**Background**

A builder of drilling rigs and mobile crushers sells mainly to rental fleets. He needs a steel-tracked undercarriage, supplied as a right and a left track unit, which he welds to his own chassis and feeds from its hydraulics. Hirers drive these machines over rubble and through mud, turn them on the spot, and seldom look after the tracks.

**Goals**

- Carry 6,000 kg on the pair while driving and 7,000 kg standing.
- Climb a 60 % slope with the driving load, and hold it there if oil pressure fails.
- Reach 1.5 km/h under full pull and 3 km/h on level ground.
- Keep the mean ground pressure while driving below 80 kPa.
- Come through stones and packed mud between the chain and its driving wheel without damage.
- Let one person take up wear of 2.5 % of the chain's length on site.
- Let every wearing part be replaced without cutting or welding the frame.

**Constraints**

- 200 pairs a year.
- Each unit at most 2,700 mm long, also with a worn chain, and at most 650 mm high.
- Track shoes 400 mm wide. On the outer side nothing may stand out past them.
- Pair no heavier than 1,700 kg.
- The chassis is welded to the inner side only, on a flat upright face of at least 1,300 x 170 mm.
- The chassis gives each unit 55 L/min at 220 bar through two G1/2 lines, a G1/4 drain, and a G1/4 pilot line at 35 bar for changing speed. There is no electric supply.

---

**What the slope and a packed sprocket ask**

I allow 1,500 kg for the pair, so 7,500 kg drives up the slope. At 60 % (31°) that takes 73.6 kN · sin 31° = 38 kN, and with 8 % rolling resistance 43 kN, or 21.5 kN a track.

Each unit gets a bought hydraulic drive: a 47 cm³ axial piston motor, a 50:1 planetary gearbox and a spring-applied brake. At 220 bar it makes 165.6 Nm · 50 = 8,280 Nm before losses and 7,040 Nm at 85 % efficiency. A standard chain of 135 mm pitch on a 21-tooth sprocket runs at a radius of 229 mm, so the pair pulls 2 · 7,040 / 0.229 = 61 kN. The bushings sit in every second gap. Because 21 is odd, they change gaps at each turn, and the wear spreads over all the teeth.

The larger force comes from dirt. If the gaps pack solid, the bushings ride on the tooth tips, 236 + 20.5 − 229 = 27.5 mm further out. Round half the wheel this shortens the loop so much that the idler has to come back 27.5 · π/2 = 43 mm. A plain screw adjuster can't do that, and something would break. So a coil spring stands behind the idler. It is set at 73 mm · 849 N/mm = 62 kN, just over the 61 kN that both runs put on the idler at rated pull in reverse. It gives 46 mm and reaches its stop at 101 kN. That 101 kN is the load case for the idler, the tensioner, the bulkhead and the drive's mounting.

**A beam with no floor**

The rollers decide the beam's section. Their flanges reach 205 mm above the ground, while the strips that carry them start at 166 mm. A closed box would need its floor above the rollers, and so a higher track. I leave the bottom open and bolt the rollers between two 50 x 15 strips, under 8 mm folded walls and a 5 mm ridged roof that sheds mud.

Suppose a unit stands on its end rollers alone, with its 34.3 kN in the middle: 34.3 · 1.08 / 4 = 9.3 kNm. The two walls by themselves, one of them weakened by the service window, then see about 65 MPa. The twist worries me more. The chassis holds the inner wall only, 125 mm from the track's middle, which makes 4.3 kNm. A bulkhead and two diaphragms keep the section square.

Five rollers at 270 mm leave 1,350 mm of track flat on the ground. Since 270 mm is exactly two pitches, all five cross chain joints together, and I expect some pulsing; a driving test must show whether their spacing has to change.

For the return run I first think of a roller like the bottom ones, with a 96 mm tread. Between ridge and chain there are 46 mm. A 23-tooth sprocket would open this to 88 mm, still too little, and 25 teeth would make the unit 660 mm high. So the chain slides on a skid of 450 HB wear plate with a cheek on each side. It drags and wears, and how long it lasts is still to be tested. Two M10 screws, sunk between the links' rails, hold it to a bed on welded legs.

**Holding 101 kN at both ends**

The spring sits round a grease cylinder with a 63 mm bore. Grease pumped through the hollow piston rod pushes the cylinder forward, and with it the spring, yoke and idler. On the spring's stop the grease reaches 101 kN / 3,117 mm² = 324 bar, and the packing is rated for 400. At the end of the take-up the piston meets the gland. A 400 bar grease gun then pulls with 125 kN on eight M8 screws of class 12.9, whose proof load is 8 · 36.6 mm² · 970 MPa = 284 kN.

The rod stands in a socket in the 20 mm bulkhead. Taken as a beam between the walls, the bulkhead sees 101 · 234 / 4 = 5.9 kNm. Beside the socket's hole the plate alone would pass 1,000 MPa; two 50 x 12 ribs across its front bring this to about 230 MPa.

At the other end the drive hangs on a 20 mm plate, 80 mm beside the chain's middle. Alone it would see 101 · 80 = 8.1 kNm and about 475 MPa, above the yield of S355. The band that guards the motor is therefore welded on as a 106 mm deep flange, and the stress falls to about 180 MPa. Twelve M16 screws on a 250 mm circle hold the drive by friction: 12 · 110 kN · 0.12 · 0.125 m = 19.8 kNm against 8.3, and its 210 mm pilot takes the chain's pull. The chain runs only 2 mm from the middle of the drive's inner main bearing, so that bearing takes nearly all of the 101 kN. The supplier has to confirm it.

**Making 400 units a year**

The frame is laser-cut and folded S355 with sawn bars. Tabs, slots and notches place the main plates for welding. The drive's seat is cut on the welded frame, square to the roller strips.

The chain needs 14,800 links of each hand a year, which pays for forging dies; they are of 42CrMo4, with draft and machining stock. Roller shells are forged too. The idler is sand-cast hollow, and the sprocket is sand-cast with its teeth. The slide blocks, yoke and roller collars have shapes that would waste bar, so they are investment-cast. Pins, bushings, shafts and tensioner parts are turned. Rollers and idler run on bronze bushes in oil behind metal face seals. I buy the drives, shoes, seals, hose ends and screws. The springs are hot-coiled and shot-peened.

**Putting it together, and getting at it again**

The frame is welded and painted first. Rollers and idler are built and filled with oil. The spring goes onto the tensioner in a press, and its castle nut is run down to a shoulder and cross-pinned; it must never come off without the press. The pin only keeps it from turning, so the spring's retainer carries a warning in stamped letters 6 mm high: "62 kN spring: undo nut in press only". They aren't in the model yet, but belong on its rim, outside the yoke, and can be read with the yoke on or off. Rollers and guards bolt on from below, the skid from above and the liners inside the fork, and the idler with its tensioner slides into the fork until the rod finds its socket. The drive comes with its sprocket and a short length of chain. The long length goes over the idler, two master pins close the loop, and the shoes follow. Four hoses run from the motor through a trimmed window in the end plate and on to the chassis without a joint. For transport the left unit lies on the right one. Steel shoes slide on steel, so rubber mats lie under and between the units, and six 50 mm ratchet straps with corner pads go with each pair. Two bind the units together, and four run over both and down to the lorry, drawn to 3 kN each. Braking at 0.8 g pushes 1,700 kg with 13.3 kN. On rubber the weight alone holds 0.6 · 16.7 = 10 kN, and the straps add 0.6 · 4 · 2 · 3 = 14 kN. In a bend at 0.5 g the pair, 1,150 mm high and 400 wide, would tip with 16.7 · (0.5 · 0.575 − 0.2) = 1.5 kNm; the straps hold 4 · 3 · 0.4 = 4.8 kNm.

**Against the brief**

- **Load:** bending is fine by calculation, about 65 MPa against the 355 of S355. The twist and the chassis welds are to be worked out, then tested.
- **Slope:** 61 kN against 43, so the pull is there. Grip is to be tested, and so is the brake, which must hold 38 / 2 · 0.229 = 4.35 kNm at each sprocket.
- **Speed:** met. 10.5 pitches a turn at 22 rpm give 1.9 km/h against 1.5, and half the motor's stroke gives 3.7 against 3.
- **Ground pressure:** met, 73.6 kN / (2 · 1.35 · 0.4 m²) = 68 kPa against 80.
- **Packed teeth:** not met yet. The travel is 46 mm against 43, enough only while dirt packs no higher than the tips. A bigger stone drives the spring onto its stop, and that blow is to be tested, also on the end plate, which passes it to the beam. As a beam from the outer wall to the drive plate, it sees some 101 / 2 · 0.19 = 9.6 kNm, more than the bulkhead. With its two 50 x 12 ribs that gives about 370 MPa, above the yield of S355, so the ribs must be deepened; at 60 mm the stress falls to about 280 MPa. On the stop, the spring's wire sees 794 MPa before correction for curvature, which its maker must approve.
- **Wear take-up:** met on travel. 2.5 % of 37 · 135 mm moves the idler 62 mm, and it has 75. The grease valve lies behind a plate with four screws. At the full 75 mm only 66 mm of each slide block is still in its guides, and 17 mm of its shoulder beside the liners. Whether that bears the side thrust of a turn is to be worked out; if not, the guides must reach further forward.
- **Wearing parts:** met. Rollers, idler, sprocket and chain come off with screws and a pin press. Welded on, the top skid, the front rub strips and the fork's guides would have to be cut out. So the skid is screwed to its bed and comes off with the chain open, the front guards are screwed to their strips like the middle ones, and the fork's guides have screwed-on liners of 6 mm wear plate. The slide blocks' shoulders stand 1 mm from the liners' edges and the blocks 1.5 mm from the walls, so side thrust wears the liners first. They must be changed before 0.5 mm is gone there, or the blocks rub on the walls, and before 1 mm is gone from their faces, where the screws' heads lie.
- **Size:** met. 2,350 mm long when new, 2,425 mm at full take-up against 2,700, and 575 mm high against 650, on 400 mm shoes. On the outer side the drive ends 40 mm inside the shoes; on the inner side the cover's bolt heads stand 4 mm past them.
- **Mass:** I specify 1,350 kg, but my estimate of the pieces is nearer 1,500. Both lie under 1,700; to be weighed, and the specified mass corrected to suit.
- **Chassis face:** met, 1,473 x 193 mm clear of gussets and welds, against 1,300 x 170.
- **Oil supply:** met. The ports are two G1/2 and two G1/4, and no electrics are needed.

design.py (build123d, millimetres) builds the pieces and their assembly, and ends with product, the parts list, where each made piece names the folder of its shop programs. Its other words: bodies: what moves as one, the first standing still; joins: how the copies of a body hold; joints: a tree, each at 0 in the pose drawn; loose: taken away before the rest moves; stops: copies that meet at the end of a range; loops: pins that close a linkage; couples: gears, screws, belts and cables; followers: pushed along until they touch; rolls: how it runs on the floor; springs: their two ends; cables: drawn only; order: each copy with the way it comes from, and how far; show: about six seconds of the product at work; along: threaded on before the wire is fixed; part_of: the larger machine; carries: the load of its use; yearly: how many are made in a year; spec: the ratings, loads, sizes and flows of such a product; drives: what moves each axis; tools: tool points with their payload. Part 1 of 4:

FILE: design.py
"""Steel crawler side units of the 6 t class, a right and a left one, for welding to a host machine.

A unit has its origin on the ground under the sprocket, x toward the idler. The left unit lies on the right one.
"""

import math

from build123d import *


# ---------------------------------------------------------------- chain
# A link has its origin in the bushing, x toward the pin, z toward the rail.
PITCH, LINKS = 135, 37
RAIL, SOLE = 39, 31  # from the pins to the rail and to the shoe
LINK_IN, LINK_HALF, JOINT_PLAY = 24, 17, 1  # inner face from the middle of the track, each offset half
LINK_MID, LINK_OUT = LINK_IN + LINK_HALF, LINK_IN + 2 * LINK_HALF
EYE_R, HALF_END, RAIL_NOSE, SOLE_NOSE = 30, 102, -4, 8
LINK_DRAFT, WINDOW_DRAFT, LINK_STOCK, LINK_EDGE = 5, 7, 3, 2
PIN_BOSS_D, PIN_BOSS = 46, 3
RAMP_START, RAMP_ANGLE, RAIL_T = 38, 10, 14  # under the rail, each half thins toward its end
WINDOW_W, WINDOW_TOP, WINDOW_FLOOR, WINDOW_R = 31, 22, -12, 11
NUT_SEAT, NUT_SEAT_W, NUT_SEAT_H = -17, 19, 34  # its sides keep the square nut from turning
SHOE_BOLTS, SHOE_HOLE = ((45, 37), (90, 45)), 12.5  # pattern 74 and 90 across
PIN_D, BUSHING_D, BUSHING_BORE, PRESS = 28, 41, 28.4, 0.09  # PRESS: the interference of pins, bushings, bushes and the spring's seat
PIN_END, PIN_CHAMFER = LINK_OUT + PIN_BOSS + 1, 1.5
BUSHING_END_D, BUSHING_NOSE, LEAD_IN = 39, 3, 0.5  # a bushing's ends pass through the inner links and stand in the outer ones
NOSE_SEAT_D, END_PLAY, DIMPLE_D = 40, 0.25, 8
CHAIN_SEAL_D, CHAIN_SEAL_SEAT, CHAIN_SEAL_T = 36, 4.5, 6  # squeezed by 17 to 25 % over the end play
NOSE_SEAT = BUSHING_NOSE + END_PLAY

# Triple-grouser shoe of the standard section 152 x 8 x 17.
SHOE_W, SHOE_T, GROUSER_H = 400, 8, 17
GROUSER_STEP, GROUSER_TIP, GROUSER_ROOT = 52, 7, 13
SHOE_TAIL = [(0, -47.5), (-2, -43), (19, -SOLE)]
SHOE_LIP = [(134, -SOLE), (147, -24.5), (150, -29.5), (131, -SOLE - SHOE_T)]
NOTCH_X, NOTCH_IN, NOTCH_OUT, NOTCH_R = 128, 20, 64, 7
PIN_Z = SOLE + SHOE_T + GROUSER_H

# ---------------------------------------------------------------- axes
TEETH, SPROCKET_Z = 21, 290
LINK_ANGLE = 2 * 360 / TEETH  # the bushings lie in every second gap
PITCH_R = PITCH / 2 / math.sin(math.radians(LINK_ANGLE / 2))
IDLER_X, IDLER_Z, IDLER_PITCH_R = 1793.5, 294, 225
ROLLERS, ROLLER_FIRST, ROLLER_STEP, TREAD_D = 5, 395, 270, 96
ROLLER_X = [ROLLER_FIRST + k * ROLLER_STEP for k in range(ROLLERS)]
ROLLER_Z = PIN_Z + RAIL + TREAD_D / 2
TOP_RUN = IDLER_Z + IDLER_PITCH_R
HEIGHT = TOP_RUN + PIN_Z
STACK_X, STACK_Z = -15, HEIGHT + 0.1
ADJUST, TAKE_UP = 30, 75  # the grease cylinder's travel from a new, tight chain: back to open it, forward for 3 % of wear
RECOIL = 46  # the spring's travel, which lets the bushings ride over the teeth when the gaps are packed
BEND_IN, BEND_BACK = 46, 10  # what a chain joint allows before its shoes or links meet
WRAP = 5  # whole pitches from the bottom of the sprocket to its top
MASTER_JOINTS = (-WRAP - 1, 2)  # in pitches from the bottom of the sprocket

# ---------------------------------------------------------------- frame
BEAM_START, BEAM_END, BEAM_HALF, BEAM_FOOT, BEAM_TOP = 272, 1840, 125, 166, 400
BEAM_L, BEAM_MID = BEAM_END - BEAM_START, (BEAM_START + BEAM_END) / 2
WALL_T, WALL_BEND, FLANGE_W = 8, 12, 65
STRIP_W, STRIP_T, STRIP_Y = 50, 15, 106
WALL_FOOT = BEAM_FOOT + STRIP_T
WALL_H, WALL_IN = BEAM_TOP - WALL_FOOT, BEAM_HALF - WALL_T
ROOF_T, ROOF_HALF, ROOF_SLOPE, ROOF_BEND, ROOF_END = 5, 103, 16, 20, 1648
ROOF_SLOT_X, ROOF_SLOT_HALF = 1565, 60
ROOF_SLOT_R = 30  # the slot's corners are the root of the fork, which the idler bends in every turn
CAP_W, CAP_Y = 42, 83
END_T, END_OUTER, END_INNER, END_STEP = 15, 135, 200, 60
END_LOW, END_TOP, END_HIGH = 420, 435, 446  # at the outer edge, under the sagging top run, at the motor guard
END_X = BEAM_START - END_T
BULKHEAD_X, BULKHEAD_T, BULKHEAD_H = 970, 20, 150
BULKHEAD_FACE = BULKHEAD_X + BULKHEAD_T
DIAPHRAGM_STEP, DIAPHRAGM_T, DIAPHRAGM_HOLE, DIAPHRAGM_TOP = 576, 8, 190, 408  # they keep the beam square under the host's twist
DIAPHRAGM_X = [BEAM_MID + side * DIAPHRAGM_STEP / 2 for side in (-1, 1)]
TAB_W, TAB_L, TAB_Z, SLOT_PLAY = 40, 12, (250, 340), 0.4  # tabs, slots and notches place the plates for welding
WELD_LEG = 6
CROSS_RIB_W, CROSS_RIB_T, END_RIB_Z, BULKHEAD_RIB_Z = 50, 12, (210, 290), (IDLER_Z - 62, IDLER_Z + 62)  # from wall to wall, against the chain's pull
GUIDE_W, GUIDE_T, GUIDE_L, GUIDE_PLAY = 30, 20, 250, 2
ANGLE_H, ANGLE_T = 54, 7  # the upper guide, of angle 60 x 30 x 7 cut down, stands against the wall's flange
LINER_T, LINER_IN, LINER_OUT, LINER_SINK, LINER_SCREW_X = 6, 18, 9, 1, (-95, 0, 95)  # widths from the screws' line; the blocks' shoulders meet the liners' edges before the blocks meet the walls
GUSSET_T, GUSSET_L, GUSSET_W, GUSSET_LAND, GUSSET_Z = 10, 95, 70, 8, (205, 380)
GUARD_X, GUARD_R, GUARD_LOW, GUARD_HIGH, BAND_T = -15, 180, -105, 150, 6  # motor guard, about the drive's axis
DRIVE_PLATE_Y, DRIVE_PLATE_T, DRIVE_PLATE_LAND, DRIVE_SEAT_D, DRIVE_SEAT = 70, 20, 4, 290, 2
DRAINS, DRAIN_D, DRAIN_R = 4, 6, 158  # they drain the guard, and take the clamps while the seat is cut
DRIVE_SEAT_Y, DRIVE_PLATE_BACK = DRIVE_PLATE_Y + DRIVE_SEAT, DRIVE_PLATE_Y + DRIVE_PLATE_T
COVER_T, COVER_INSET, COVER_Y = 3, 2, 196
BAND_W = COVER_Y - DRIVE_PLATE_BACK
LUG_W, LUG_T, COVER_SCREW_ANGLES, COVER_SCREW_CORNERS = 26, 10, (92, 182, 270), (128, -85)
ACCESS_X, ACCESS_Z, ACCESS_W, ACCESS_H, ACCESS_T = 895, 287, 150, 130, 5
ACCESS_LAP, ACCESS_CORNER, ACCESS_SCREW_INSET = 10, 35, 12
SKID_L, SKID_HALF, SKID_T, SKID_RAMP = 125, 86, 15, 5
SKID_X, SKID_TOP = ROLLER_X[2], TOP_RUN - RAIL - 0.2
LEG_T, CHEEK_T, CHEEK_H = 12, 10, 50
BED_T, SKID_SCREW_X, SKID_SINK_D = 12, 35, 22.4  # the skid's screws, ISO 10642 M10, lie between the links' rails
CHAIN_GUARD_Y, CHAIN_GUARD_T = 87, 12
MID_GUARD_L, MID_GUARD_H, MID_GUARD_CORNER, MID_WINDOW_L, MID_WINDOW_H, MID_RIB_X = 300, 111, 28, 142, 61, 108
GUARD_FOOT_L, GUARD_FOOT_T, GUARD_SCREW_X, GUARD_SCREW_Y = 84, 12, 24, 109  # the middle guards come off to free their roller
FRONT_GUARD_X, FRONT_GUARD_L, FRONT_GUARD_TOE, FRONT_GUARD_H, FRONT_GUARD_KNEE, FRONT_RIB_X = 1708, 254, 140, 96, (112, 38), 66
RIB_W, RIB_H, RIB_KNEE = 30, 86, 25
RUB_T, RUB_H, RUB_MITRE, MID_RUB_L = 15, 20, 60, 240  # strips inside the guards catch the pins as the rails meet the rollers' flanges
HOSE_WINDOW_Y, HOSE_WINDOW_W, HOSE_WINDOW_H, TRIM_T, TRIM_LAP = 162, 42, 138, 3, 5
G12, G38, G14 = (20.955, 1.814), (16.662, 1.337), (13.157, 1.337)  # pipe threads G1/2, G3/8 and G1/4, ISO 228
PORT_Y, MAIN_PORT, SMALL_PORT, MAIN_HOSE, SMALL_HOSE = 168, 60, 20, 20, 13  # the ports stand a spanner's room apart
LINES = [(size, side * port, side * window, hose) for size, port, window, hose in ((G12, MAIN_PORT, 50, MAIN_HOSE), (G14, SMALL_PORT, 17, SMALL_HOSE))
         for side in (1, -1)]  # thread, height at the motor and in the window, hose

# ---------------------------------------------------------------- bottom roller, along z from its middle
SHELL_HALF, ROLLER_FLANGE_D, ROLLER_FLANGE_IN, WAIST_D, WAIST_HALF = 76, 124, 62, 80, 14
SHAFT_D, SHAFT_HALF, CENTRE_D = 35, 112, 7
ROLLER_BUSH = dict(bore=SHAFT_D, d=43, length=32, flange_d=50, flange=3)
ROLLER_SEAT, ROLLER_SEAL = 43, dict(bore=52, d=68, length=12, cord=5)
SEAT_RAMP, RING_RAMP, SEAL_SQUEEZE = 10, 15, 0.2  # a face seal's rubber is wedged between two cones, and so presses the lapped faces together
RECESS_D, RECESS_MOUTH_D, RECESS_LEAD = 76, 92, 8
COLLAR_HUB_D, COLLAR_CUP_D, COLLAR_BODY = 45, 74, 78
COLLAR_TOP, COLLAR_EAR, COLLAR_HALF, COLLAR_R = BEAM_FOOT - ROLLER_Z, 14, 44, 27
COLLAR_SCREW_X, COLLAR_SCREW_Y, ROLLER_PIN_D = 33, 97, 8
ROLLER_RING_Z, ROLLER_RING = 74, (30, 3)
END_FLOAT, BUSH_PLAY, SLIP, SEAL_GAP, RING_GROOVE = 0.4, 0.15, 0.04, 1, 4  # pressing a bush in takes some 0.08 of its play
OIL_GROOVE_W, OIL_GROOVE = 4, 1.2  # leads the oil through a bush to its flange and the seal

# ---------------------------------------------------------------- idler, along z from its middle
IDLER_R, IDLER_HALF, IDLER_FLANGE_R, IDLER_FLANGE_HALF, IDLER_TIP_HALF = 175.5, 55, 190, 20, 16  # the flange stays 4 clear of the bushings on a straight run
IDLER_RIM_R, IDLER_WEB, IDLER_HUB_R = 153, 45, 66
IDLER_ROOM = dict(inner=50, outer=161, half=37, corner=14)  # cored out
OIL_ROOM_R, OIL_ROOM_HALF = 33, 8  # between the bushes
CORE_HOLES, CORE_HOLE_D, CORE_HOLE_R, CORE_HOLE_ANGLE = 3, 30, 104, 10
AXLE_D, AXLE_HALF, AXLE_PIN_D, AXLE_PIN_Z = 50, 114, 10, 99
IDLER_BUSH = dict(bore=AXLE_D, d=60, length=40, flange_d=72, flange=4)
IDLER_SEAT, IDLER_SEAL = 49, dict(bore=80, d=102, length=13, cord=8)
AXLE_RING_Z, AXLE_RING = 78, (45, 3)
BLOCK_FORE, BLOCK_AFT, BLOCK_H, BLOCK_BEVEL = 45, 95, 72, 6  # the bevels clear the guides' welds
BLOCK_HUB_D, BLOCK_CUP_D, BLOCK_BODY, BLOCK_OUT = 62, 116, 83, WALL_IN - 1.5
BLOCK_PLUG_X, BLOCK_PLUG_DEPTH, YOKE_SCREW_D, YOKE_SCREW_Z, BLOCK_THREAD = -35.5, 12, 10, 24, (23, 29)

# ---------------------------------------------------------------- yoke and tensioner, x from the idler's axis
FOOT_T, FOOT_W, FOOT_H, ARM_T, ARM_W, ARM_KNEE, KNEE_W = 20, 30, 70, 30, 26, -190, 44
YOKE_FACE, YOKE_BOSS_D, YOKE_BOSS_T, YOKE_BORE, RETAINER_SCREW_Z = -282, 140, 35, 64, 58
SPRING = dict(wire=36, outer=180, active_coils=6.75, free_length=473, fitted_length=400)  # 62 kN as set, over the 61 of the rated pull in reverse; 101 kN on its stop
SPRING_RATE = 81500 * SPRING["wire"] ** 4 / (8 * (SPRING["outer"] - SPRING["wire"]) ** 3 * SPRING["active_coils"])  # N/mm
SEAT_D, SEAT_T, RETAINER_SPIGOT, SPRING_PILOT_D, SPRING_PILOT, SLEEVE_D, SLEEVE_L = 165, 20, 5, 106, 10, 56, 40
SPRING_FRONT = YOKE_FACE - SEAT_T
SPRING_REAR = SPRING_FRONT - SPRING["fitted_length"]
GLAND_T, GLAND_SPIGOT, GLAND_SCREW_R, WIPER_D, WIPER_T, WIPER_LIP = 14, 6, 41, 60, 7, 0.6
PISTON_L, PISTON_PLAY = 48, 0.4  # at the end of the take-up, the piston meets the gland and keeps the slide blocks in their guides
GLAND_SCREW_COUNT = 8  # they hold that stop against a lever grease gun
BARREL_D, BARREL_L, CYLINDER_BORE, SHOULDER_D, SHOULDER_T = 84, 180, 63, 104, 20
CYLINDER_DEPTH = ADJUST + PISTON_L + TAKE_UP + GLAND_SPIGOT
CYLINDER_MOUTH = SPRING_REAR - SEAT_T - SHOULDER_T
STOP_D, TIE_D, TIE_THREAD, TIE_PIN_D = 50, 36, (30, 2), 6
TIE_NUT_W, TIE_NUT_H, CROWN_D, CROWN_H, CROWN_SLOT = 46, 33, 42, 9, 7  # castle nut DIN 935
STOP_Z, NUT_Z = SPRING_FRONT - SLEEVE_L - RECOIL - CYLINDER_MOUTH, YOKE_FACE + RETAINER_SPIGOT - CYLINDER_MOUTH  # the tie rod's shoulders, from the mouth
TIE_PIN_Z, CYLINDER_L = NUT_Z + TIE_NUT_H - CROWN_H / 2, NUT_Z + TIE_NUT_H + 3
SOCKET_D, SOCKET_L, SOCKET_TAIL_D, SOCKET_LIP_D, SOCKET_LIP, FUNNEL_D, SET_SCREW_Z, SET_SCREW_L = 70, 55, 56, 90, 8, 74, -42, 16
ROD_D, ROD_BOSS_D, ROD_BOSS, ROD_NOSE, ROD_PLAY, ROD_NECK_D, ROD_NECK_W, GREASE_BORE = 50, 36, 58, 5, 1, 32, 12, 20
ROD_L = IDLER_X + CYLINDER_MOUTH + CYLINDER_DEPTH - ADJUST - BULKHEAD_FACE
PACKING, WEAR_RING = dict(back=8, width=8, d=53, lip=0.7), dict(back=24, width=10, d=60)
VALVE_THREAD, VALVE_DEPTH, VALVE_GAP, VALVE_DRILLED, VALVE_SEAT_D = (14, 1.5), 16, 2, 21, 8

# ---------------------------------------------------------------- sprocket and travel drive, z toward the outer side
SPROCKET_HALF, TIP_R, TIP_HALF, SEAT_R, FLANK_ANGLE, SPROCKET_DRAFT = 20, 236, 14, 22, 35, 2
WEB_IN, WEB_OUT, RECESS_R = -4, 6, 200  # the screws' heads lie 2 under the rim, which guides the links
SPROCKET_SCREWS, SPROCKET_SCREW_R, DRUM_PILOT_D = 12, 186, 344
DRUM_PILOT_END = WEB_OUT + 12  # level with the screws' heads, which leaves room for the driver
DRUM_D, DRUM_END, GEAR_COVER_T = 328, 142, 18
RIM_SCREWS, RIM_SCREW_R, SCALLOP_D, SCALLOP_DEPTH = 20, 154, 22, 10
OIL_PLUG_R, OIL_PLUG_D, OIL_PLUG_ANGLES = 128, G38[0], (63, 153, -27)
DRIVE_PILOT_D, DRIVE_SCREWS, DRIVE_SCREW_R = 210, 12, 125
# The inside of the drive
SPINDLE_FLANGE_R, SPINDLE_FLANGE_END, SPINDLE_END, MOTOR_BACK, MOTOR_R, MOTOR_ROOM_R, MOTOR_FRONT = 142, -44, 58, -120, 95, 75, 14
MOTOR_SCREW_ANGLES, MOTOR_SCREW_R, SWASH_R = (0, 48, 132, 180, 228, 312), 85, 59
MAIN_BEARING, MAIN_BEARING_Z = dict(bore=200, d=250, width=24), (-14, 20)  # angular contact, 71840
FRONT_BEARING, FRONT_BEARING_Z = dict(bore=30, d=62, width=16), MOTOR_FRONT  # 6206
REAR_BEARING, REAR_BEARING_Z = dict(bore=20, d=47, width=14), MOTOR_BACK - 18  # 6204
DRIVE_SEAL = dict(bore=240, d=270, length=14, cord=9)
FLANGE_POCKET, PLANET_RIM, PLANET_HUB = (26, 32, 20), 10, 6
DRUM_POCKET, DRUM_RIBS, DRUM_RIB_T = dict(inner=133, outer=156, floor=-10), 6, 16
MODULE, PRESSURE_ANGLE, RING_TEETH, FIRST_SUN, SECOND_SUN, PLANETS = 3, 25, 90, 12, 18, 3
FIRST_PLANET, SECOND_PLANET = (RING_TEETH - FIRST_SUN) // 2, (RING_TEETH - SECOND_SUN) // 2
FIRST_ORBIT, SECOND_ORBIT = MODULE * (FIRST_SUN + FIRST_PLANET) / 2, MODULE * (SECOND_SUN + SECOND_PLANET) / 2
RATIO = (1 + RING_TEETH / FIRST_SUN) * (1 + RING_TEETH / SECOND_SUN) - 1  # 50
SECOND_Z, SECOND_W, CARRIER_Z, CARRIER_T, FIRST_W, POST_D, NEEDLE_D, GEAR_PLAY = 59, 40, 108, 9, 18, 34, 46, 0.5
FIRST_Z = CARRIER_Z + CARRIER_T + GEAR_PLAY
PISTONS, PISTON_D, PISTON_CIRCLE, SWASH_ANGLE, SWASH_Z, PISTON_BALL, PISTON_BODY = 9, 18, 36, 16, -12, 7, 56
DISPLACEMENT = PISTONS * math.pi * PISTON_D**2 / 4 * 2 * PISTON_CIRCLE * math.tan(math.radians(SWASH_ANGLE)) / 1000  # 47 cm3 a turn
BLOCK_BACK, BLOCK_FRONT, CYLINDER_BLOCK_R = -112, -38, 50
BRAKE_Z, BRAKE_DISCS, BRAKE_T, BRAKE_R, BRAKE_STEP = -78, 3, 2.5, 69, 10
PIVOT_X, PIVOT_Y, PIVOT_D, TILT_X, TILT_D, TILT_DEPTH = -12, 42, 16, 47, 26, 20  # the tilt piston rocks the swash plate to half its angle
GALLERY_D, BRAKE_WAY, PILOT_WAY = 5, 156, 24
VALVE_BLOCK_FLANGE, VALVE_BLOCK_BACK, VALVE_BLOCK_X, VALVE_BLOCK_HALF, SPOOL_D, SPOOL_X = 20, -186, 45, 78, 18, -12
SPOOL_HALF, SPOOL_NECK, SPOOL_CAP_D, SPOOL_CAP_L, SPOOL_SPRING_L = 74, (5, 51), 24, 8, 18
HOSE_END_L, ADAPTOR_THREAD = 75, 12
OIL_BAR, EFFICIENCY, BEST_EFFICIENCY, RPM = 220, 0.85, 0.9, 22  # at 55 L/min
TORQUE = round(DISPLACEMENT * OIL_BAR / (20 * math.pi) * RATIO)  # N m, before losses

CLEARANCE = {6: 6.6, 8: 9, 10: 11, 12: 13.5, 16: 17.5}
LOW = (Align.CENTER, Align.CENTER, Align.MIN)
HIGH = (Align.CENTER, Align.CENTER, Align.MAX)


# ================================================================ helpers
def polar(r, angle, centre=(0, 0)):
    return centre[0] + r * math.cos(math.radians(angle)), centre[1] + r * math.sin(math.radians(angle))


def circle_of(r, count, start=0):
    return [polar(r, start + k * 360 / count) for k in range(count)]


def tangent(point, r, side, centre=(0, 0)):
    """The angle at which a line from point touches a circle; side 1 is anticlockwise from the point."""
    dx, dy = point[0] - centre[0], point[1] - centre[1]
    return math.degrees(math.atan2(dy, dx) + side * math.acos(r / math.hypot(dx, dy)))


def both_halves(half):
    """A profile (r, z) completed by its mirror image above z = 0."""
    return half + [(r, -z) for r, z in reversed(half)]


def symmetric(half):
    """An outline (x, y) completed by its mirror image beyond x = 0."""
    return half + [(-x, y) for x, y in reversed(half)]


def turned(profile):
    """The solid that a profile (r, z) gives about z."""
    with BuildPart() as part:
        with BuildSketch(Plane.XZ):
            Polygon(*profile, align=None)
        revolve(axis=Axis.Z)
    return part.part


def ring(bore, d, low, high):
    return turned([(bore / 2, low), (d / 2, low), (d / 2, high), (bore / 2, high)])


def plate(outline, thickness, corner=0):
    with BuildPart() as part:
        with BuildSketch() as sketch:
            Polygon(*outline, align=None)
            if corner:
                fillet(sketch.vertices(), corner)
        extrude(amount=thickness, dir=(0, 0, 1))
    return part.part


def rectangle(w, h):
    return [(-w / 2, -h / 2), (w / 2, -h / 2), (w / 2, h / 2), (-w / 2, h / 2)]


def tapped(d, pitch, thread, drilled):
    """A blind tapped hole from z = 0 down, with the drill's point."""
    core = (d - pitch) / 2
    return turned([(0, 0), (d / 2, 0), (d / 2, -thread), (core, -thread), (core, -drilled), (0, -drilled - 0.36 * core)])


# ================================================================ chain
def link_half(end):
    """Outline of one offset half at the forging's parting: end 0 lies round the bushing, end 1 round the pin."""
    top, bottom = (RAIL_NOSE, RAIL + LINK_STOCK), (SOLE_NOSE, -SOLE - LINK_STOCK)
    corners = [polar(EYE_R, tangent(top, EYE_R, 1)), top, (HALF_END, top[1]), (HALF_END, bottom[1]), bottom, polar(EYE_R, tangent(bottom, EYE_R, -1)), (-EYE_R, 0)]
    *corners, nose = [(PITCH - x if end else x, z) for x, z in corners]
    with BuildSketch() as outline:
        with BuildLine():
            Polyline(*corners)
            ThreePointArc(corners[-1], nose, corners[0])
        make_face()
    return outline.sketch


def link_window():
    with BuildSketch() as window:
        with Locations(*[(x, (WINDOW_TOP + WINDOW_FLOOR) / 2) for x, _ in SHOE_BOLTS]):
            Rectangle(WINDOW_W, WINDOW_TOP - WINDOW_FLOOR)
        fillet(window.vertices().group_by(Axis.Y)[-1], WINDOW_R)
        fillet(window.vertices().group_by(Axis.Y)[0], WINDOW_R / 2)
    return window.sketch


def link_forging():
    """The right link as it leaves the dies."""
    inner, parting, outer = (Plane.XZ.offset(y) for y in (LINK_IN, LINK_MID, LINK_OUT))
    with BuildPart() as link:
        extrude(parting * link_half(0), LINK_HALF, dir=(0, 1, 0), taper=LINK_DRAFT)
        extrude(parting * link_half(1), LINK_HALF, dir=(0, -1, 0), taper=LINK_DRAFT)
        faces = link.faces().filter_by(Axis.Y).sort_by(Axis.Y)
        fillet(faces[0].edges() + faces[-1].edges(), LINK_EDGE)
        for ramp, way in ((inner * Pos(RAMP_START, 0) * Rot(0, -RAMP_ANGLE, 0), -1), (outer * Pos(PITCH - RAMP_START, 0) * Rot(0, -RAMP_ANGLE, 0), 1)):
            with BuildSketch(ramp * Pos(0, RAIL - RAIL_T + LINK_HALF * math.tan(math.radians(WINDOW_DRAFT)), way * LINK_HALF)):
                Rectangle(2 * (HALF_END - RAMP_START) + LINK_HALF, PITCH, align=(Align.CENTER, Align.MAX))
            extrude(amount=-way * LINK_HALF, taper=WINDOW_DRAFT, mode=Mode.SUBTRACT)
        with Locations(outer * Pos(PITCH, 0)):
            Cone(PIN_BOSS_D / 2, PIN_BOSS_D / 2 - PIN_BOSS, PIN_BOSS, align=LOW)
        extrude(inner * link_window(), LINK_HALF, dir=(0, -1, 0), taper=WINDOW_DRAFT, mode=Mode.SUBTRACT)
        extrude(outer * link_window(), LINK_HALF, dir=(0, 1, 0), taper=WINDOW_DRAFT, mode=Mode.SUBTRACT)
    return link.part


def make_right_link():
    forging, parting = link_forging(), Plane.XZ.offset(LINK_MID)
    with BuildPart() as link:
        add(forging)
        with Locations((PITCH / 2, 0, -SOLE)):  # rail and sole
            Box(2 * PITCH, SHOE_W, RAIL + SOLE, align=LOW, mode=Mode.INTERSECT)
        with Locations(parting * Pos(HALF_END + JOINT_PLAY, 0)):  # play for the next link
            Box(PITCH, PITCH, JOINT_PLAY, align=(Align.MIN, Align.CENTER, Align.MIN), mode=Mode.SUBTRACT)
        with BuildSketch(Plane.XZ):
            Circle(BUSHING_END_D / 2)
            with Locations((PITCH, 0)):
                Circle(PIN_D / 2)
            with Locations(*[(x, NUT_SEAT + NUT_SEAT_H / 2) for x, _ in SHOE_BOLTS]):
                Rectangle(NUT_SEAT_W, NUT_SEAT_H)
        extrude(amount=PIN_END, mode=Mode.SUBTRACT)
        with Locations(parting * Pos(PITCH, 0)):
            Cylinder(NOSE_SEAT_D / 2, NOSE_SEAT, align=LOW, mode=Mode.SUBTRACT)
            Cylinder(CHAIN_SEAL_D / 2, NOSE_SEAT + CHAIN_SEAL_SEAT, align=LOW, mode=Mode.SUBTRACT)
        for mouth, bore in ((Plane.XZ.offset(LINK_IN), BUSHING_END_D), (parting * Pos(PITCH, 0, NOSE_SEAT + CHAIN_SEAL_SEAT), PIN_D)):
            with Locations(mouth):
                Cone(bore / 2 + LEAD_IN, bore / 2 - LEAD_IN, 2 * LEAD_IN, align=LOW, mode=Mode.SUBTRACT)
        with Locations(*[(x, -y, -SOLE) for x, y in SHOE_BOLTS]):
            Cylinder(SHOE_HOLE / 2, SOLE, align=LOW, mode=Mode.SUBTRACT)
    return link.part


def make_left_link():
    right = make_right_link()
    with BuildPart() as link:
        mirror(right, Plane.XZ)
    return link.part


def shoe_section():
    back, grousers = -SOLE - SHOE_T, []
    for x in (PITCH / 2 + GROUSER_STEP, PITCH / 2, PITCH / 2 - GROUSER_STEP):
        grousers += [(x + GROUSER_ROOT / 2, back), (x + GROUSER_TIP / 2, -PIN_Z), (x - GROUSER_TIP / 2, -PIN_Z), (x - GROUSER_ROOT / 2, back)]
    grousers[-1] = (grousers[-1][0], SHOE_TAIL[1][1])
    with BuildSketch() as section:
        Polygon(*SHOE_TAIL, *SHOE_LIP, *grousers, align=None)
        fillet([v for v in section.vertices() if min(math.dist((v.X, v.Y), p) for p in grousers[0::4] + grousers[3::4]) < 0.01], 3)
        fillet(section.vertices().group_by(Axis.Y)[0], 1.5)
    return Plane.XZ * section.sketch


def make_shoe():
    section = shoe_section()
    with BuildPart() as shoe:
        extrude(section, SHOE_W / 2, both=True)
        with BuildSketch():
            with Locations(*[(NOTCH_X, side * (NOTCH_IN + NOTCH_OUT) / 2) for side in (1, -1)]):
                RectangleRounded(PITCH / 2, NOTCH_OUT - NOTCH_IN, NOTCH_R, align=(Align.MIN, Align.CENTER))
            with Locations(*[(x, side * y) for x, y in SHOE_BOLTS for side in (1, -1)]):
                Circle(SHOE_HOLE / 2)
        extrude(amount=-PIN_Z, mode=Mode.SUBTRACT)
    return shoe.part


def pin_profile(dimple=0):
    """The press sets a pin by its ends."""
    r = (PIN_D + PRESS) / 2
    centre = [(0, dimple / 2 - PIN_END)] * bool(dimple) + [(dimple / 2, -PIN_END)]
    return both_halves([*centre, (r - PIN_CHAMFER, -PIN_END), (r, PIN_CHAMFER - PIN_END)])


def make_track_pin():
    return turned(pin_profile())


def make_master_pin():  # pressed in like the others, and known by its dimples
    return turned(pin_profile(DIMPLE_D))


def bushing_profile(nose):
    """The links are pressed home against its shoulders."""
    r, bore, end = (BUSHING_END_D + PRESS) / 2, BUSHING_BORE / 2, LINK_MID + nose
    return both_halves([(bore, 0.5 - end), (bore + 0.5, -end), (r - 0.4, -end), (r, 1.2 - end), (r, -LINK_IN), (BUSHING_D / 2, -LINK_IN)])


def make_track_bushing():
    return turned(bushing_profile(BUSHING_NOSE))


def make_master_bushing():  # it ends flush with its links, which slide in between the outer ones
    return turned(bushing_profile(0))


def spacer_profile():
    """The master bushing's nose, as a loose ring; the links push it back by its bevel."""
    r, bore = BUSHING_END_D / 2, BUSHING_BORE / 2
    return [(bore, 0), (r - BUSHING_NOSE / 2, 0), (r, BUSHING_NOSE / 2), (r, BUSHING_NOSE), (bore, BUSHING_NOSE)]


def make_master_spacer():
    return turned(spacer_profile())


def make_chain_seal():  # two lips with grease between them; it fills 80 % of its seat
    lip, back, half = (PIN_D + 1) / 2, CHAIN_SEAL_D / 2, CHAIN_SEAL_T / 2
    return turned(both_halves([(back - 1.2, -0.5), (lip, 0.8 - half), (lip, -half), (back, -half)]))


def track_path(idler_x):
    """The line of the pins, anticlockwise from the top of the sprocket: arcs (centre, r, heading, turn), each with the straight after it."""
    wheels = [((0, SPROCKET_Z), PITCH_R), ((ROLLER_X[0] - PITCH, PIN_Z), 0), ((ROLLER_X[-1] + PITCH, PIN_Z), 0), ((idler_x, IDLER_Z), IDLER_PITCH_R)]
    runs = []
    for (a, ra), (b, rb) in zip(wheels, wheels[1:] + wheels[:1]):
        lean = math.asin((rb - ra) / math.dist(a, b))
        runs.append((math.atan2(b[1] - a[1], b[0] - a[0]) - lean, math.dist(a, b) * math.cos(lean)))
    return [(c, r, runs[k - 1][0], (runs[k][0] - runs[k - 1][0]) % math.tau, runs[k][1]) for k, (c, r) in enumerate(wheels)]


def on_path(path, s):
    while True:
        for (x, z), r, heading, turn, straight in path:
            if s <= r * turn + straight:
                a, run = heading + (s / r if s < r * turn else turn), max(s - r * turn, 0)
                return x + r * math.sin(a) + run * math.cos(a), z - r * math.cos(a) + run * math.sin(a)
            s -= r * turn + straight


def chain(travel=0):
    """Each link's (x, z, heading) when the track has run forward by so many pitches; the first link starts under the sprocket."""
    idler_x = IDLER_X
    for _ in range(4):
        path = track_path(idler_x)
        marks = [PITCH_R * ((math.tau - path[0][2]) % math.tau - math.radians(travel * LINK_ANGLE))]
        for _ in range(LINKS):
            s = marks[-1] + PITCH
            for _ in range(4):
                s += PITCH - math.dist(on_path(path, s), on_path(path, marks[-1]))
            marks.append(s)
        idler_x += (marks[-1] - marks[0] - sum(r * turn + straight for _, r, _, turn, straight in path)) / 2
    pins = [on_path(path, s) for s in marks]
    return [(*a, math.degrees(math.atan2(b[1] - a[1], b[0] - a[0]))) for a, b in zip(pins, pins[1:])]


def master_links(phase):
    """The links that have a master bushing."""
    return [(phase + k) % LINKS for k in MASTER_JOINTS]


# ================================================================ frame
ACCESS_SCREWS = rectangle(ACCESS_W - 2 * ACCESS_SCREW_INSET, ACCESS_H - 2 * ACCESS_SCREW_INSET)


def access_centre(side):
    """Where the grease valve's window lies on the wall of that side of the beam."""
    return side * (ACCESS_X - BEAM_MID), ACCESS_Z - WALL_FOOT


def access_window():
    with BuildSketch() as window:
        RectangleRounded(ACCESS_W - 2 * ACCESS_LAP, ACCESS_H - 2 * ACCESS_LAP, ACCESS_CORNER)
    return window.sketch


# Notches in the top flange, alike from both ends, as (x, width); the roof hides them
FLANGE_NOTCHES = [(side * x, t + SLOT_PLAY) for x, t in ((BEAM_MID - BULKHEAD_X - BULKHEAD_T / 2, BULKHEAD_T), (DIAPHRAGM_STEP / 2, DIAPHRAGM_T)) for side in (1, -1)]
TAB_Y = BEAM_HALF - FLANGE_W + TAB_L - SLOT_PLAY


def wall(window_side=0):
    window = access_window()
    with BuildPart() as part:
        with BuildSketch(Plane.YZ) as section:
            Polygon((0, 0), (WALL_H, 0), (WALL_H, FLANGE_W), (WALL_H - WALL_T, FLANGE_W), (WALL_H - WALL_T, WALL_T), (0, WALL_T), align=None)
            fillet(section.vertices().sort_by_distance((WALL_H, 0, 0))[0], WALL_BEND + WALL_T)
            fillet(section.vertices().sort_by_distance((WALL_H - WALL_T, WALL_T, 0))[0], WALL_BEND)
        extrude(amount=BEAM_L / 2, both=True)
        for x, width in FLANGE_NOTCHES:
            with Locations((x, WALL_H, FLANGE_W)):
                Box(width, 3 * WALL_T, TAB_L, align=HIGH, mode=Mode.SUBTRACT)
        if window_side:
            with BuildSketch():
                with Locations(access_centre(window_side)):
                    add(window)
                    with Locations(*ACCESS_SCREWS):
                        Circle(6 / 2)
            extrude(amount=WALL_T, mode=Mode.SUBTRACT)
    return part.part


def make_inner_wall():
    return wall()


def make_right_outer_wall():
    return wall(-1)


def make_left_outer_wall():
    return wall(1)


GUARD_FEET = [ROLLER_X[1] - MID_RIB_X, ROLLER_X[1] + MID_RIB_X, FRONT_GUARD_X - FRONT_RIB_X, FRONT_GUARD_X + FRONT_RIB_X]
FOOT_HOLES = [(dx, GUARD_SCREW_Y - STRIP_Y) for dx in (-GUARD_SCREW_X, GUARD_SCREW_X)]
STRIP_HOLES = [(x + dx - BEAM_MID, COLLAR_SCREW_Y - STRIP_Y) for x in ROLLER_X for dx in (-COLLAR_SCREW_X, COLLAR_SCREW_X)]
STRIP_HOLES += [(x + dx - BEAM_MID, y) for x in GUARD_FEET for dx, y in FOOT_HOLES]


def make_roller_strip():
    with BuildPart() as strip:
        Box(BEAM_L, STRIP_W, STRIP_T)
        with Locations(*STRIP_HOLES):
            Hole(12 / 2)
    return strip.part


ROOF_L, ROOF_RISE = ROOF_END - BEAM_START, ROOF_HALF * math.tan(math.radians(ROOF_SLOPE))


def roof_height(y):
    return BEAM_TOP + ROOF_RISE - abs(y) * math.tan(math.radians(ROOF_SLOPE)) + ROOF_T / math.cos(math.radians(ROOF_SLOPE))


def make_roof():
    eave, ridge = polar(ROOF_T, 90 - ROOF_SLOPE, (ROOF_HALF, 0)), roof_height(0) - BEAM_TOP
    slot = polar(ROOF_T, 90 - ROOF_SLOPE, (ROOF_SLOT_HALF, (ROOF_HALF - ROOF_SLOT_HALF) * ROOF_RISE / ROOF_HALF))
    root = polar(2 * ROOF_T, -90 - ROOF_SLOPE, slot)
    with BuildPart() as roof:
        with BuildSketch(Plane.YZ) as section:
            Polygon((ROOF_HALF, 0), eave, (0, ridge), (-eave[0], eave[1]), (-ROOF_HALF, 0), (0, ROOF_RISE), align=None)
            fillet(section.vertices().sort_by(Axis.Y)[-1], ROOF_BEND + ROOF_T)
            fillet(section.vertices().sort_by_distance((0, ROOF_RISE, 0))[0], ROOF_BEND)
        extrude(amount=ROOF_L)
        with BuildSketch(Plane.YZ.offset(ROOF_SLOT_X - BEAM_START)):  # slot for the idler, cut square to the slopes
            Polygon(root, slot, (slot[0], ridge), (-slot[0], ridge), (-slot[0], slot[1]), (-root[0], root[1]), align=None)
        extrude(amount=ROOF_END - ROOF_SLOT_X, mode=Mode.SUBTRACT)
        slot_end = roof.faces().filter_by(Axis.X).sort_by(Axis.X)[1].edges().sort_by(Axis.Y)
        fillet([slot_end[0], slot_end[-1]], ROOF_SLOT_R)
    return roof.part


def make_fork_cap():
    return plate(rectangle(BEAM_END - ROOF_END, CAP_W), ROOF_T)


def make_end_plate():
    outline = [(-END_OUTER, BEAM_FOOT), (END_INNER, BEAM_FOOT), (END_INNER, END_HIGH), (DRIVE_PLATE_Y, END_HIGH), (PIN_END, END_TOP), (-END_STEP, END_TOP), (-END_OUTER, END_LOW)]
    with BuildPart() as part:
        add(plate(outline, END_T, 4))
        with BuildSketch():
            with Locations((HOSE_WINDOW_Y, SPROCKET_Z)):
                SlotOverall(HOSE_WINDOW_H, HOSE_WINDOW_W, rotation=90)
            with Locations(*[(DRIVE_PLATE_Y + DRIVE_PLATE_T / 2, z) for z in TAB_Z]):
                Rectangle(DRIVE_PLATE_T + SLOT_PLAY, TAB_W + SLOT_PLAY)
        extrude(amount=END_T, mode=Mode.SUBTRACT)
    return part.part


def slot_ring(inside, outside):
    """A band round the hose window, between two distances from its edge."""
    with BuildSketch() as band:
        SlotOverall(HOSE_WINDOW_H + 2 * outside, HOSE_WINDOW_W + 2 * outside, rotation=90)
        SlotOverall(HOSE_WINDOW_H + 2 * inside, HOSE_WINDOW_W + 2 * inside, rotation=90, mode=Mode.SUBTRACT)
    return band.sketch


def make_window_trim():
    body, groove = slot_ring(-TRIM_T, TRIM_LAP), slot_ring(0, 2 * TRIM_LAP)
    with BuildPart() as trim:
        extrude(body, END_T / 2 + TRIM_T, both=True)
        extrude(groove, END_T / 2, both=True, mode=Mode.SUBTRACT)
    return trim.part


def make_bulkhead():
    top, prong = BULKHEAD_H / 2, BEAM_TOP - IDLER_Z
    with BuildPart() as part:
        add(plate(symmetric([(WALL_IN, -top), (WALL_IN, top), (TAB_Y, top), (TAB_Y, prong), (TAB_Y - BULKHEAD_T, prong), (TAB_Y - BULKHEAD_T, top)]), BULKHEAD_T))
        Hole((SOCKET_D + SLOT_PLAY) / 2)
    return part.part


def make_diaphragm():
    flange, corner = BEAM_TOP - WALL_T, WALL_BEND + 2
    with BuildPart() as part:
        add(plate(symmetric([(WALL_IN, WALL_FOOT), (WALL_IN, flange - corner), (WALL_IN - corner, flange), (TAB_Y, flange), (TAB_Y, DIAPHRAGM_TOP)]), DIAPHRAGM_T))
        with Locations((0, IDLER_Z)):
            Hole(DIAPHRAGM_HOLE / 2)
    return part.part


def make_cross_rib():
    with BuildPart() as rib:
        Box(CROSS_RIB_W, 2 * WALL_IN, CROSS_RIB_T)
    return rib.part


def make_guide_bar():
    with BuildPart() as bar:
        Box(GUIDE_L, GUIDE_W, GUIDE_T)
        with Locations(*[(x, 0) for x in LINER_SCREW_X]):
            Hole(6 / 2)
    return bar.part


def make_guide_angle():
    with BuildPart() as angle:
        with BuildSketch(Plane.YZ):
            Polygon((0, 0), (GUIDE_W, 0), (GUIDE_W, ANGLE_T), (ANGLE_T, ANGLE_T), (ANGLE_T, ANGLE_H), (0, ANGLE_H), align=None)
        extrude(amount=GUIDE_L / 2, both=True)
        with Locations(*[(x, GUIDE_W / 2) for x in LINER_SCREW_X]):
            Hole(6 / 2)
    return angle.part


def make_guide_liner():
    """z = 0 on the face that wears, y = 0 on the line of its screws."""
    with BuildPart() as liner:
        with Locations((0, (LINER_OUT - LINER_IN) / 2, 0)):
            Box(GUIDE_L, LINER_IN + LINER_OUT, LINER_T, align=HIGH)
        with Locations(*[(x, 0, 0) for x in LINER_SCREW_X]):
            CounterSinkHole(CLEARANCE[6] / 2, COUNTERSINK_D / 2 + LINER_SINK, counter_sink_angle=90)
    return liner.part


def fillet_weld(length, foot=0, back=90, leg=WELD_LEG):
    """A bead along x, in the corner between two faces that lie at these angles from y."""
    with BuildPart() as bead:
        with BuildSketch(Plane.YZ):
            with BuildLine():
                Polyline(polar(leg, back), (0, 0), polar(leg, foot))
                SagittaArc(polar(leg, back), polar(leg, foot), leg / 8)
            make_face()
        extrude(amount=length / 2, both=True)
    return bead.part


OUTER_SEAM, INNER_SEAM = (WALL_FOOT + WELD_LEG, BEAM_TOP - WALL_BEND - WALL_T), (GUSSET_Z[0] + GUSSET_T + WELD_LEG, GUSSET_Z[1] - WELD_LEG)  # between the walls and the end plate


GUARD_CENTRE, GUARD_CORNERS = (GUARD_X, 0), [(END_X, GUARD_HIGH), (END_X, GUARD_LOW)]
GUARD_ANGLES = [tangent(GUARD_CORNERS[0], GUARD_R, 1, GUARD_CENTRE), 360 + tangent(GUARD_CORNERS[1], GUARD_R, -1, GUARD_CENTRE)]


def guard_side(angle, r, x):
    """The point at x on the straight that leaves the guard's round of radius r at that angle."""
    px, py = polar(r, angle, GUARD_CENTRE)
    return x, py - (x - px) / math.tan(math.radians(angle))


def guard_outline(inset, x=END_X):
    """The pear shape of the motor guard, so far inside the band's outer face."""
    r, (top, bottom) = GUARD_R - inset, GUARD_ANGLES
    with BuildSketch() as outline:
        with BuildLine():
            CenterArc(GUARD_CENTRE, r, top, bottom - top)
            Polyline(polar(r, bottom, GUARD_CENTRE), guard_side(bottom, r, x), guard_side(top, r, x), polar(r, top, GUARD_CENTRE))
        make_face()
    return outline.sketch


def make_drive_plate():  # its seat, pilot and holes are cut on the welded frame, square to the roller strips
    outline = guard_outline(-DRIVE_PLATE_LAND)
    with BuildPart() as part:
        with BuildSketch():
            add(outline)
            with Locations(*[(END_X, z - SPROCKET_Z) for z in TAB_Z]):
                Rectangle(2 * TAB_L, TAB_W)
        extrude(amount=DRIVE_PLATE_T, dir=(0, 0, 1))
        with Locations((0, 0, DRIVE_PLATE_T)):
            Hole(DRIVE_SEAT_D / 2, DRIVE_SEAT)
        with Locations((0, 0, DRIVE_PLATE_T - DRIVE_SEAT)):
            CounterSinkHole(DRIVE_PILOT_D / 2, DRIVE_PILOT_D / 2 + 1, counter_sink_angle=90)
        with PolarLocations(DRIVE_SCREW_R, DRIVE_SCREWS):
            Hole(CLEARANCE[16] / 2)
        with PolarLocations(DRAIN_R, DRAINS):
            Hole(DRAIN_D / 2)
    return part.part


def make_left_drive_plate():
    right = make_drive_plate()
    with BuildPart() as part:
        mirror(right, Plane.XY.offset(DRIVE_PLATE_T / 2))
    return part.part


BAND_LEGS = [math.dist(polar(GUARD_R, a, GUARD_CENTRE), corner) for a, corner in zip(GUARD_ANGLES, GUARD_CORNERS)]


def make_guard_band():
    (top, bottom), inner = GUARD_ANGLES, GUARD_R - BAND_T
    ends = [polar(BAND_T, a + 180, corner) for a, corner in zip(GUARD_ANGLES, GUARD_CORNERS)]
    with BuildPart() as band:
        with BuildSketch():
            with BuildLine():
                for r in (GUARD_R, inner):
                    CenterArc(GUARD_CENTRE, r, top, bottom - top)
                for a, corner, end in zip(GUARD_ANGLES, GUARD_CORNERS, ends):
                    Polyline(polar(GUARD_R, a, GUARD_CENTRE), corner, end, polar(inner, a, GUARD_CENTRE))
            make_face()
        extrude(amount=BAND_W, dir=(0, 0, 1))
    return band.part


LUG_R = math.sqrt((GUARD_R - BAND_T) ** 2 - (LUG_W / 2) ** 2) - LUG_W / 2
LUGS = [(*polar(LUG_R, a, GUARD_CENTRE), a) for a in COVER_SCREW_ANGLES] + [(END_X - LUG_W / 2, z, 0) for z in COVER_SCREW_CORNERS]


def make_cover_lug():
    with BuildPart() as lug:
        Box(LUG_W, LUG_W, LUG_T)
        Hole(8 / 2)
    return lug.part


def make_motor_cover():
    outline = guard_outline(COVER_INSET, END_X - COVER_INSET)
    with BuildPart() as cover:
        extrude(outline, COVER_T)
        with Locations(*[lug[:2] for lug in LUGS]):
            Hole(CLEARANCE[8] / 2)
    return cover.part


COUNTERSINK_D = 13.5  # for ISO 10642 M6


def make_access_plate():
    with BuildPart() as part:
        add(plate(rectangle(ACCESS_W, ACCESS_H), ACCESS_T, 5))
        with Locations(*[(x, y, ACCESS_T) for x, y in ACCESS_SCREWS]):
            CounterSinkHole(CLEARANCE[6] / 2, COUNTERSINK_D / 2, counter_sink_angle=90)
    return part.part


def make_gusset():
    return plate([(0, 0), (GUSSET_L, 0), (GUSSET_L, GUSSET_LAND), (GUSSET_LAND, GUSSET_W), (0, GUSSET_W)], GUSSET_T)


LEG_Y = SKID_HALF - LEG_T / 2
LEG_H = SKID_TOP - SKID_T - BED_T - roof_height(LEG_Y)


def make_skid_leg():
    lean = LEG_T / 2 * math.tan(math.radians(ROOF_SLOPE))
    with BuildPart() as leg:
        with BuildSketch(Plane.YZ):
            Polygon((-LEG_T / 2, lean), (LEG_T / 2, -lean), (LEG_T / 2, LEG_H), (-LEG_T / 2, LEG_H), align=None)
        extrude(amount=SKID_L / 2, both=True)
    return leg.part


def make_skid_bed():
    with BuildPart() as bed:
        Box(SKID_L, 2 * SKID_HALF, BED_T, align=LOW)
        with Locations((SKID_SCREW_X, 0), (-SKID_SCREW_X, 0)):
            Hole(10 / 2)
    return bed.part


def make_skid():
    with BuildPart() as skid:
        Box(SKID_L, 2 * SKID_HALF, SKID_T, align=LOW)
        chamfer(skid.edges().filter_by(Axis.Y).group_by(Axis.Z)[-1], SKID_RAMP)
        with Locations((SKID_SCREW_X, 0, SKID_T), (-SKID_SCREW_X, 0, SKID_T)):
            CounterSinkHole(CLEARANCE[10] / 2, SKID_SINK_D / 2, counter_sink_angle=90)
    return skid.part


def make_skid_cheek():
    return plate(rectangle(SKID_L, CHEEK_H), CHEEK_T, 2)


def make_middle_guard():
    half = [(MID_WINDOW_L / 2, -MID_WINDOW_H), (MID_WINDOW_L / 2, -GUARD_FOOT_T), (MID_GUARD_L / 2, -GUARD_FOOT_T), (MID_GUARD_L / 2, MID_GUARD_CORNER - MID_GUARD_H), (MID_GUARD_L / 2 - MID_GUARD_CORNER, -MID_GUARD_H)]
    with BuildPart() as guard:
        add(plate(symmetric(half), CHAIN_GUARD_T))
        fillet(guard.edges().filter_by(Axis.Z).filter_by_position(Axis.Y, -MID_WINDOW_H - 1, -MID_WINDOW_H + 1), CHAIN_GUARD_T / 2)
    return guard.part


def make_front_guard():
    top, knee, toe = (FRONT_GUARD_L / 2, -GUARD_FOOT_T), (FRONT_GUARD_KNEE[0], -FRONT_GUARD_KNEE[1]), (FRONT_GUARD_TOE / 2, -FRONT_GUARD_H)
    with BuildPart() as guard:
        with BuildSketch():
            with BuildLine():
                Line((0, top[1]), top)
                ThreePointArc(top, knee, toe)
                Line(toe, (0, toe[1]))
                mirror(about=Plane.YZ)
            make_face()
        extrude(amount=CHAIN_GUARD_T, dir=(0, 0, 1))
    return guard.part


def make_guard_rib():
    top = -GUARD_FOOT_T
    return plate([(0, top), (0, -RIB_H), (GUSSET_LAND / 2, -RIB_H), (RIB_W, -RIB_KNEE), (RIB_W, top)], GUSSET_T)


def make_guard_foot():
    with BuildPart() as foot:
        Box(GUARD_FOOT_L, STRIP_W, GUARD_FOOT_T)
        with Locations(*FOOT_HOLES):
            Hole(CLEARANCE[12] / 2)
    return foot.part


RUB_RAMP = RUB_T * math.tan(math.radians(RUB_MITRE))


def rub_strip(length):
    """Its back, toward y, lies on the guard; its mitred ends lead the pins in."""
    with BuildPart() as strip:
        with BuildSketch():
            Polygon(*symmetric([(length / 2 - RUB_RAMP, -RUB_T / 2), (length / 2, RUB_T / 2)]), align=None)
        extrude(amount=RUB_H / 2, both=True)
    return strip.part


def make_middle_rub_strip():
    return rub_strip(MID_RUB_L)


def make_front_rub_strip():
    return rub_strip(FRONT_GUARD_TOE)


# ================================================================ rollers and idler
def bush_profile(bore, d, length, flange_d, flange):
    """A flanged bush; z = 0 under the flange."""
    r, outer = (bore + BUSH_PLAY) / 2, (d + PRESS) / 2
    return [(r, 0.5 - length), (r + 0.5, -length), (outer - 1, -length), (outer, 1 - length), (outer, 0), (flange_d / 2, 0), (flange_d / 2, flange), (r + 0.5, flange), (r, flange - 0.5)]


def shaft_profile(d, half, groove_z, o_ring):
    """A fixed shaft with a centre hole and an O-ring groove at each end."""
    r, bottom, w = (d - SLIP) / 2, o_ring[0] / 2, RING_GROOVE / 2
    return both_halves([(0, CENTRE_D / 2 - half), (CENTRE_D / 2, -half), (r - 1.5, -half), (r, 1.5 - half), (r, -groove_z - w), (bottom, -groove_z - w), (bottom, w - groove_z), (r, w - groove_z)])


def seat_radius(d, depth):
    return d / 2 - depth * math.tan(math.radians(SEAT_RAMP))


def seal_seat(seal, rim=0, lead=1):
    """The cone that takes one half of a face seal, as (r, depth under the lapped faces) from its chamfered mouth to its floor."""
    chamfered = rim + lead / (1 - math.tan(math.radians(SEAT_RAMP)))
    return [(seat_radius(seal["d"], rim) + lead, rim), *[(seat_radius(seal["d"], depth), depth) for depth in (chamfered, seal["length"])]]

def rubber_centre(d, length, cord):
    depth = (length + 3) / 2
    return seat_radius(d, depth) - (1 - SEAL_SQUEEZE) * cord / 2 / math.cos(math.radians(SEAT_RAMP)), depth


def seal_ring(bore, d, length, cord):
    """One half of a metal face seal, lapped at z = 0."""
    (middle, depth), lip, slope = rubber_centre(d, length, cord), d / 2 - 1, math.radians(RING_RAMP)
    ramp = [(middle - (1 - SEAL_SQUEEZE) * cord / 2 / math.cos(slope) - (z - depth) * math.tan(slope), z) for z in (2.5, length - 1)]
    return turned([(bore / 2, 1), (lip - 3, 0), (lip, 0), (lip, 2), *ramp, (bore / 2, length - 1)])


def seal_rubber(bore, d, length, cord):
    """The rubber ring that carries a lapped ring, and presses it on its mate."""
    r, depth = rubber_centre(d, length, cord)
    with BuildPart() as rubber:
        with Locations((0, 0, depth)):
            Torus(r, cord / 2)
    return rubber.part


def roller_profile():
    bore, flange, tread = ROLLER_BUSH["d"] / 2, ROLLER_FLANGE_D / 2, TREAD_D / 2 - 0.1
    mouth, slope = ROLLER_SEAT + ROLLER_SEAL["length"], (TREAD_D - WAIST_D) / 2
    return both_halves([(bore, 1 - ROLLER_SEAT), (bore + 1, -ROLLER_SEAT), *[(r, depth - mouth) for r, depth in reversed(seal_seat(ROLLER_SEAL))], (RECESS_D / 2, -mouth),
                        (RECESS_D / 2, RECESS_LEAD - SHELL_HALF), (RECESS_MOUTH_D / 2, -SHELL_HALF), (flange - 2, -SHELL_HALF), (flange, 2 - SHELL_HALF),
                        (flange, -ROLLER_FLANGE_IN - 4), (tread, -ROLLER_FLANGE_IN), (tread, -WAIST_HALF - slope), (WAIST_D / 2, -WAIST_HALF)])


def make_roller_shell():
    with BuildPart() as shell:
        add(turned(roller_profile()))
        with Locations(Plane.YZ):  # oil filler, M10 x 1
            Cylinder(10 / 2, WAIST_D, align=LOW, mode=Mode.SUBTRACT)
    return shell.part


def pinned_shaft(profile, pin_d, pin_z):
    with BuildPart() as shaft:
        add(turned(profile))
        with Locations((0, 0, pin_z), (0, 0, -pin_z)):
            Cylinder(pin_d / 2, 2 * AXLE_D, rotation=(90, 0, 0), mode=Mode.SUBTRACT)
    return shaft.part


def make_roller_shaft():
    return pinned_shaft(shaft_profile(SHAFT_D, SHAFT_HALF, ROLLER_RING_Z, ROLLER_RING), ROLLER_PIN_D, COLLAR_SCREW_Y)


def make_idler_axle():
    return pinned_shaft(shaft_profile(AXLE_D, AXLE_HALF, AXLE_RING_Z, AXLE_RING), AXLE_PIN_D, AXLE_PIN_Z)


def oiled_bush(sizes):
    with BuildPart() as bush:
        add(turned(bush_profile(**sizes)))
        Box(sizes["bore"] / 2 + OIL_GROOVE, OIL_GROOVE_W, 2 * sizes["length"], align=(Align.MIN, Align.CENTER, Align.CENTER), mode=Mode.SUBTRACT)
    return bush.part


def make_roller_bush():
    return oiled_bush(ROLLER_BUSH)


def make_idler_bush():
    return oiled_bush(IDLER_BUSH)


def cup_levels(seat, bush, seal):
    """Thrust face, rim and floor of the cup that holds a fixed seal ring."""
    return seat + bush["flange"] + END_FLOAT, seat + seal["length"] + SEAL_GAP, seat + 2 * seal["length"]


def seal_cup(seat, bush, seal, hub_d, cup_d, end):
    thrust, rim, floor = cup_levels(seat, bush, seal)
    cone = [(r, rim - SEAL_GAP + depth) for r, depth in reversed(seal_seat(seal, SEAL_GAP, LEAD_IN))]
    return turned([(0, thrust), (hub_d / 2, thrust), (hub_d / 2, floor), *cone, (cup_d / 2, rim), (cup_d / 2, end), (0, end)])


def collar_outline():
    with BuildSketch() as outline:
        with Locations((0, (COLLAR_TOP - COLLAR_EAR) / 2)):
            Rectangle(2 * COLLAR_HALF, COLLAR_TOP + COLLAR_EAR)
        with BuildSketch(mode=Mode.PRIVATE) as belly:
            Circle(COLLAR_R)
            split(bisect_by=Plane.XZ)
        add(belly.sketch)
    return outline.sketch


def make_roller_collar():
    outline, thrust = collar_outline(), cup_levels(ROLLER_SEAT, ROLLER_BUSH, ROLLER_SEAL)[0]
    with BuildPart() as collar:
        add(seal_cup(ROLLER_SEAT, ROLLER_BUSH, ROLLER_SEAL, COLLAR_HUB_D, COLLAR_CUP_D, COLLAR_BODY))
        extrude(Pos(0, 0, COLLAR_BODY) * outline, SHAFT_HALF - COLLAR_BODY)
        with Locations(Plane((0, 0, thrust), z_dir=(0, 0, -1))):
            CounterSinkHole(SHAFT_D / 2, SHAFT_D / 2 + 1, counter_sink_angle=90)
        with Locations(Plane.XZ * Pos(0, COLLAR_SCREW_Y)):
            Hole(ROLLER_PIN_D / 2)
            with Locations((COLLAR_SCREW_X, 0), (-COLLAR_SCREW_X, 0)):
                Hole(CLEARANCE[12] / 2)
    return collar.part


IDLER_HUB = IDLER_SEAT + IDLER_SEAL["length"]


def idler_skin(stock=0):
    """The side of the idler from its hub's face to its rim."""
    return [(IDLER_HUB_R - 2, IDLER_HUB + stock), (IDLER_HUB_R, IDLER_WEB), (IDLER_RIM_R - 3, IDLER_WEB), (IDLER_RIM_R, IDLER_HALF)]


def idler_flange(stock=0):
    """The bevel of the flange; with stock, it runs on inward."""
    return [(IDLER_FLANGE_R - 5 - stock, IDLER_FLANGE_HALF + stock), (IDLER_FLANGE_R - 1, IDLER_TIP_HALF)]


def idler_room():
    with BuildPart() as room:
        with BuildSketch(Plane.XZ):
            with Locations(((IDLER_ROOM["inner"] + IDLER_ROOM["outer"]) / 2, 0)):
                RectangleRounded(IDLER_ROOM["outer"] - IDLER_ROOM["inner"], 2 * IDLER_ROOM["half"], IDLER_ROOM["corner"])
        revolve(axis=Axis.Z)
    return room.part


# Where the core's prints pass the webs, as (side, place); those of the outer web stand between the others
CORE_PRINTS = [(side, spot) for side in (-1, 1) for spot in circle_of(CORE_HOLE_R, CORE_HOLES, (side > 0) * 180 / CORE_HOLES)]
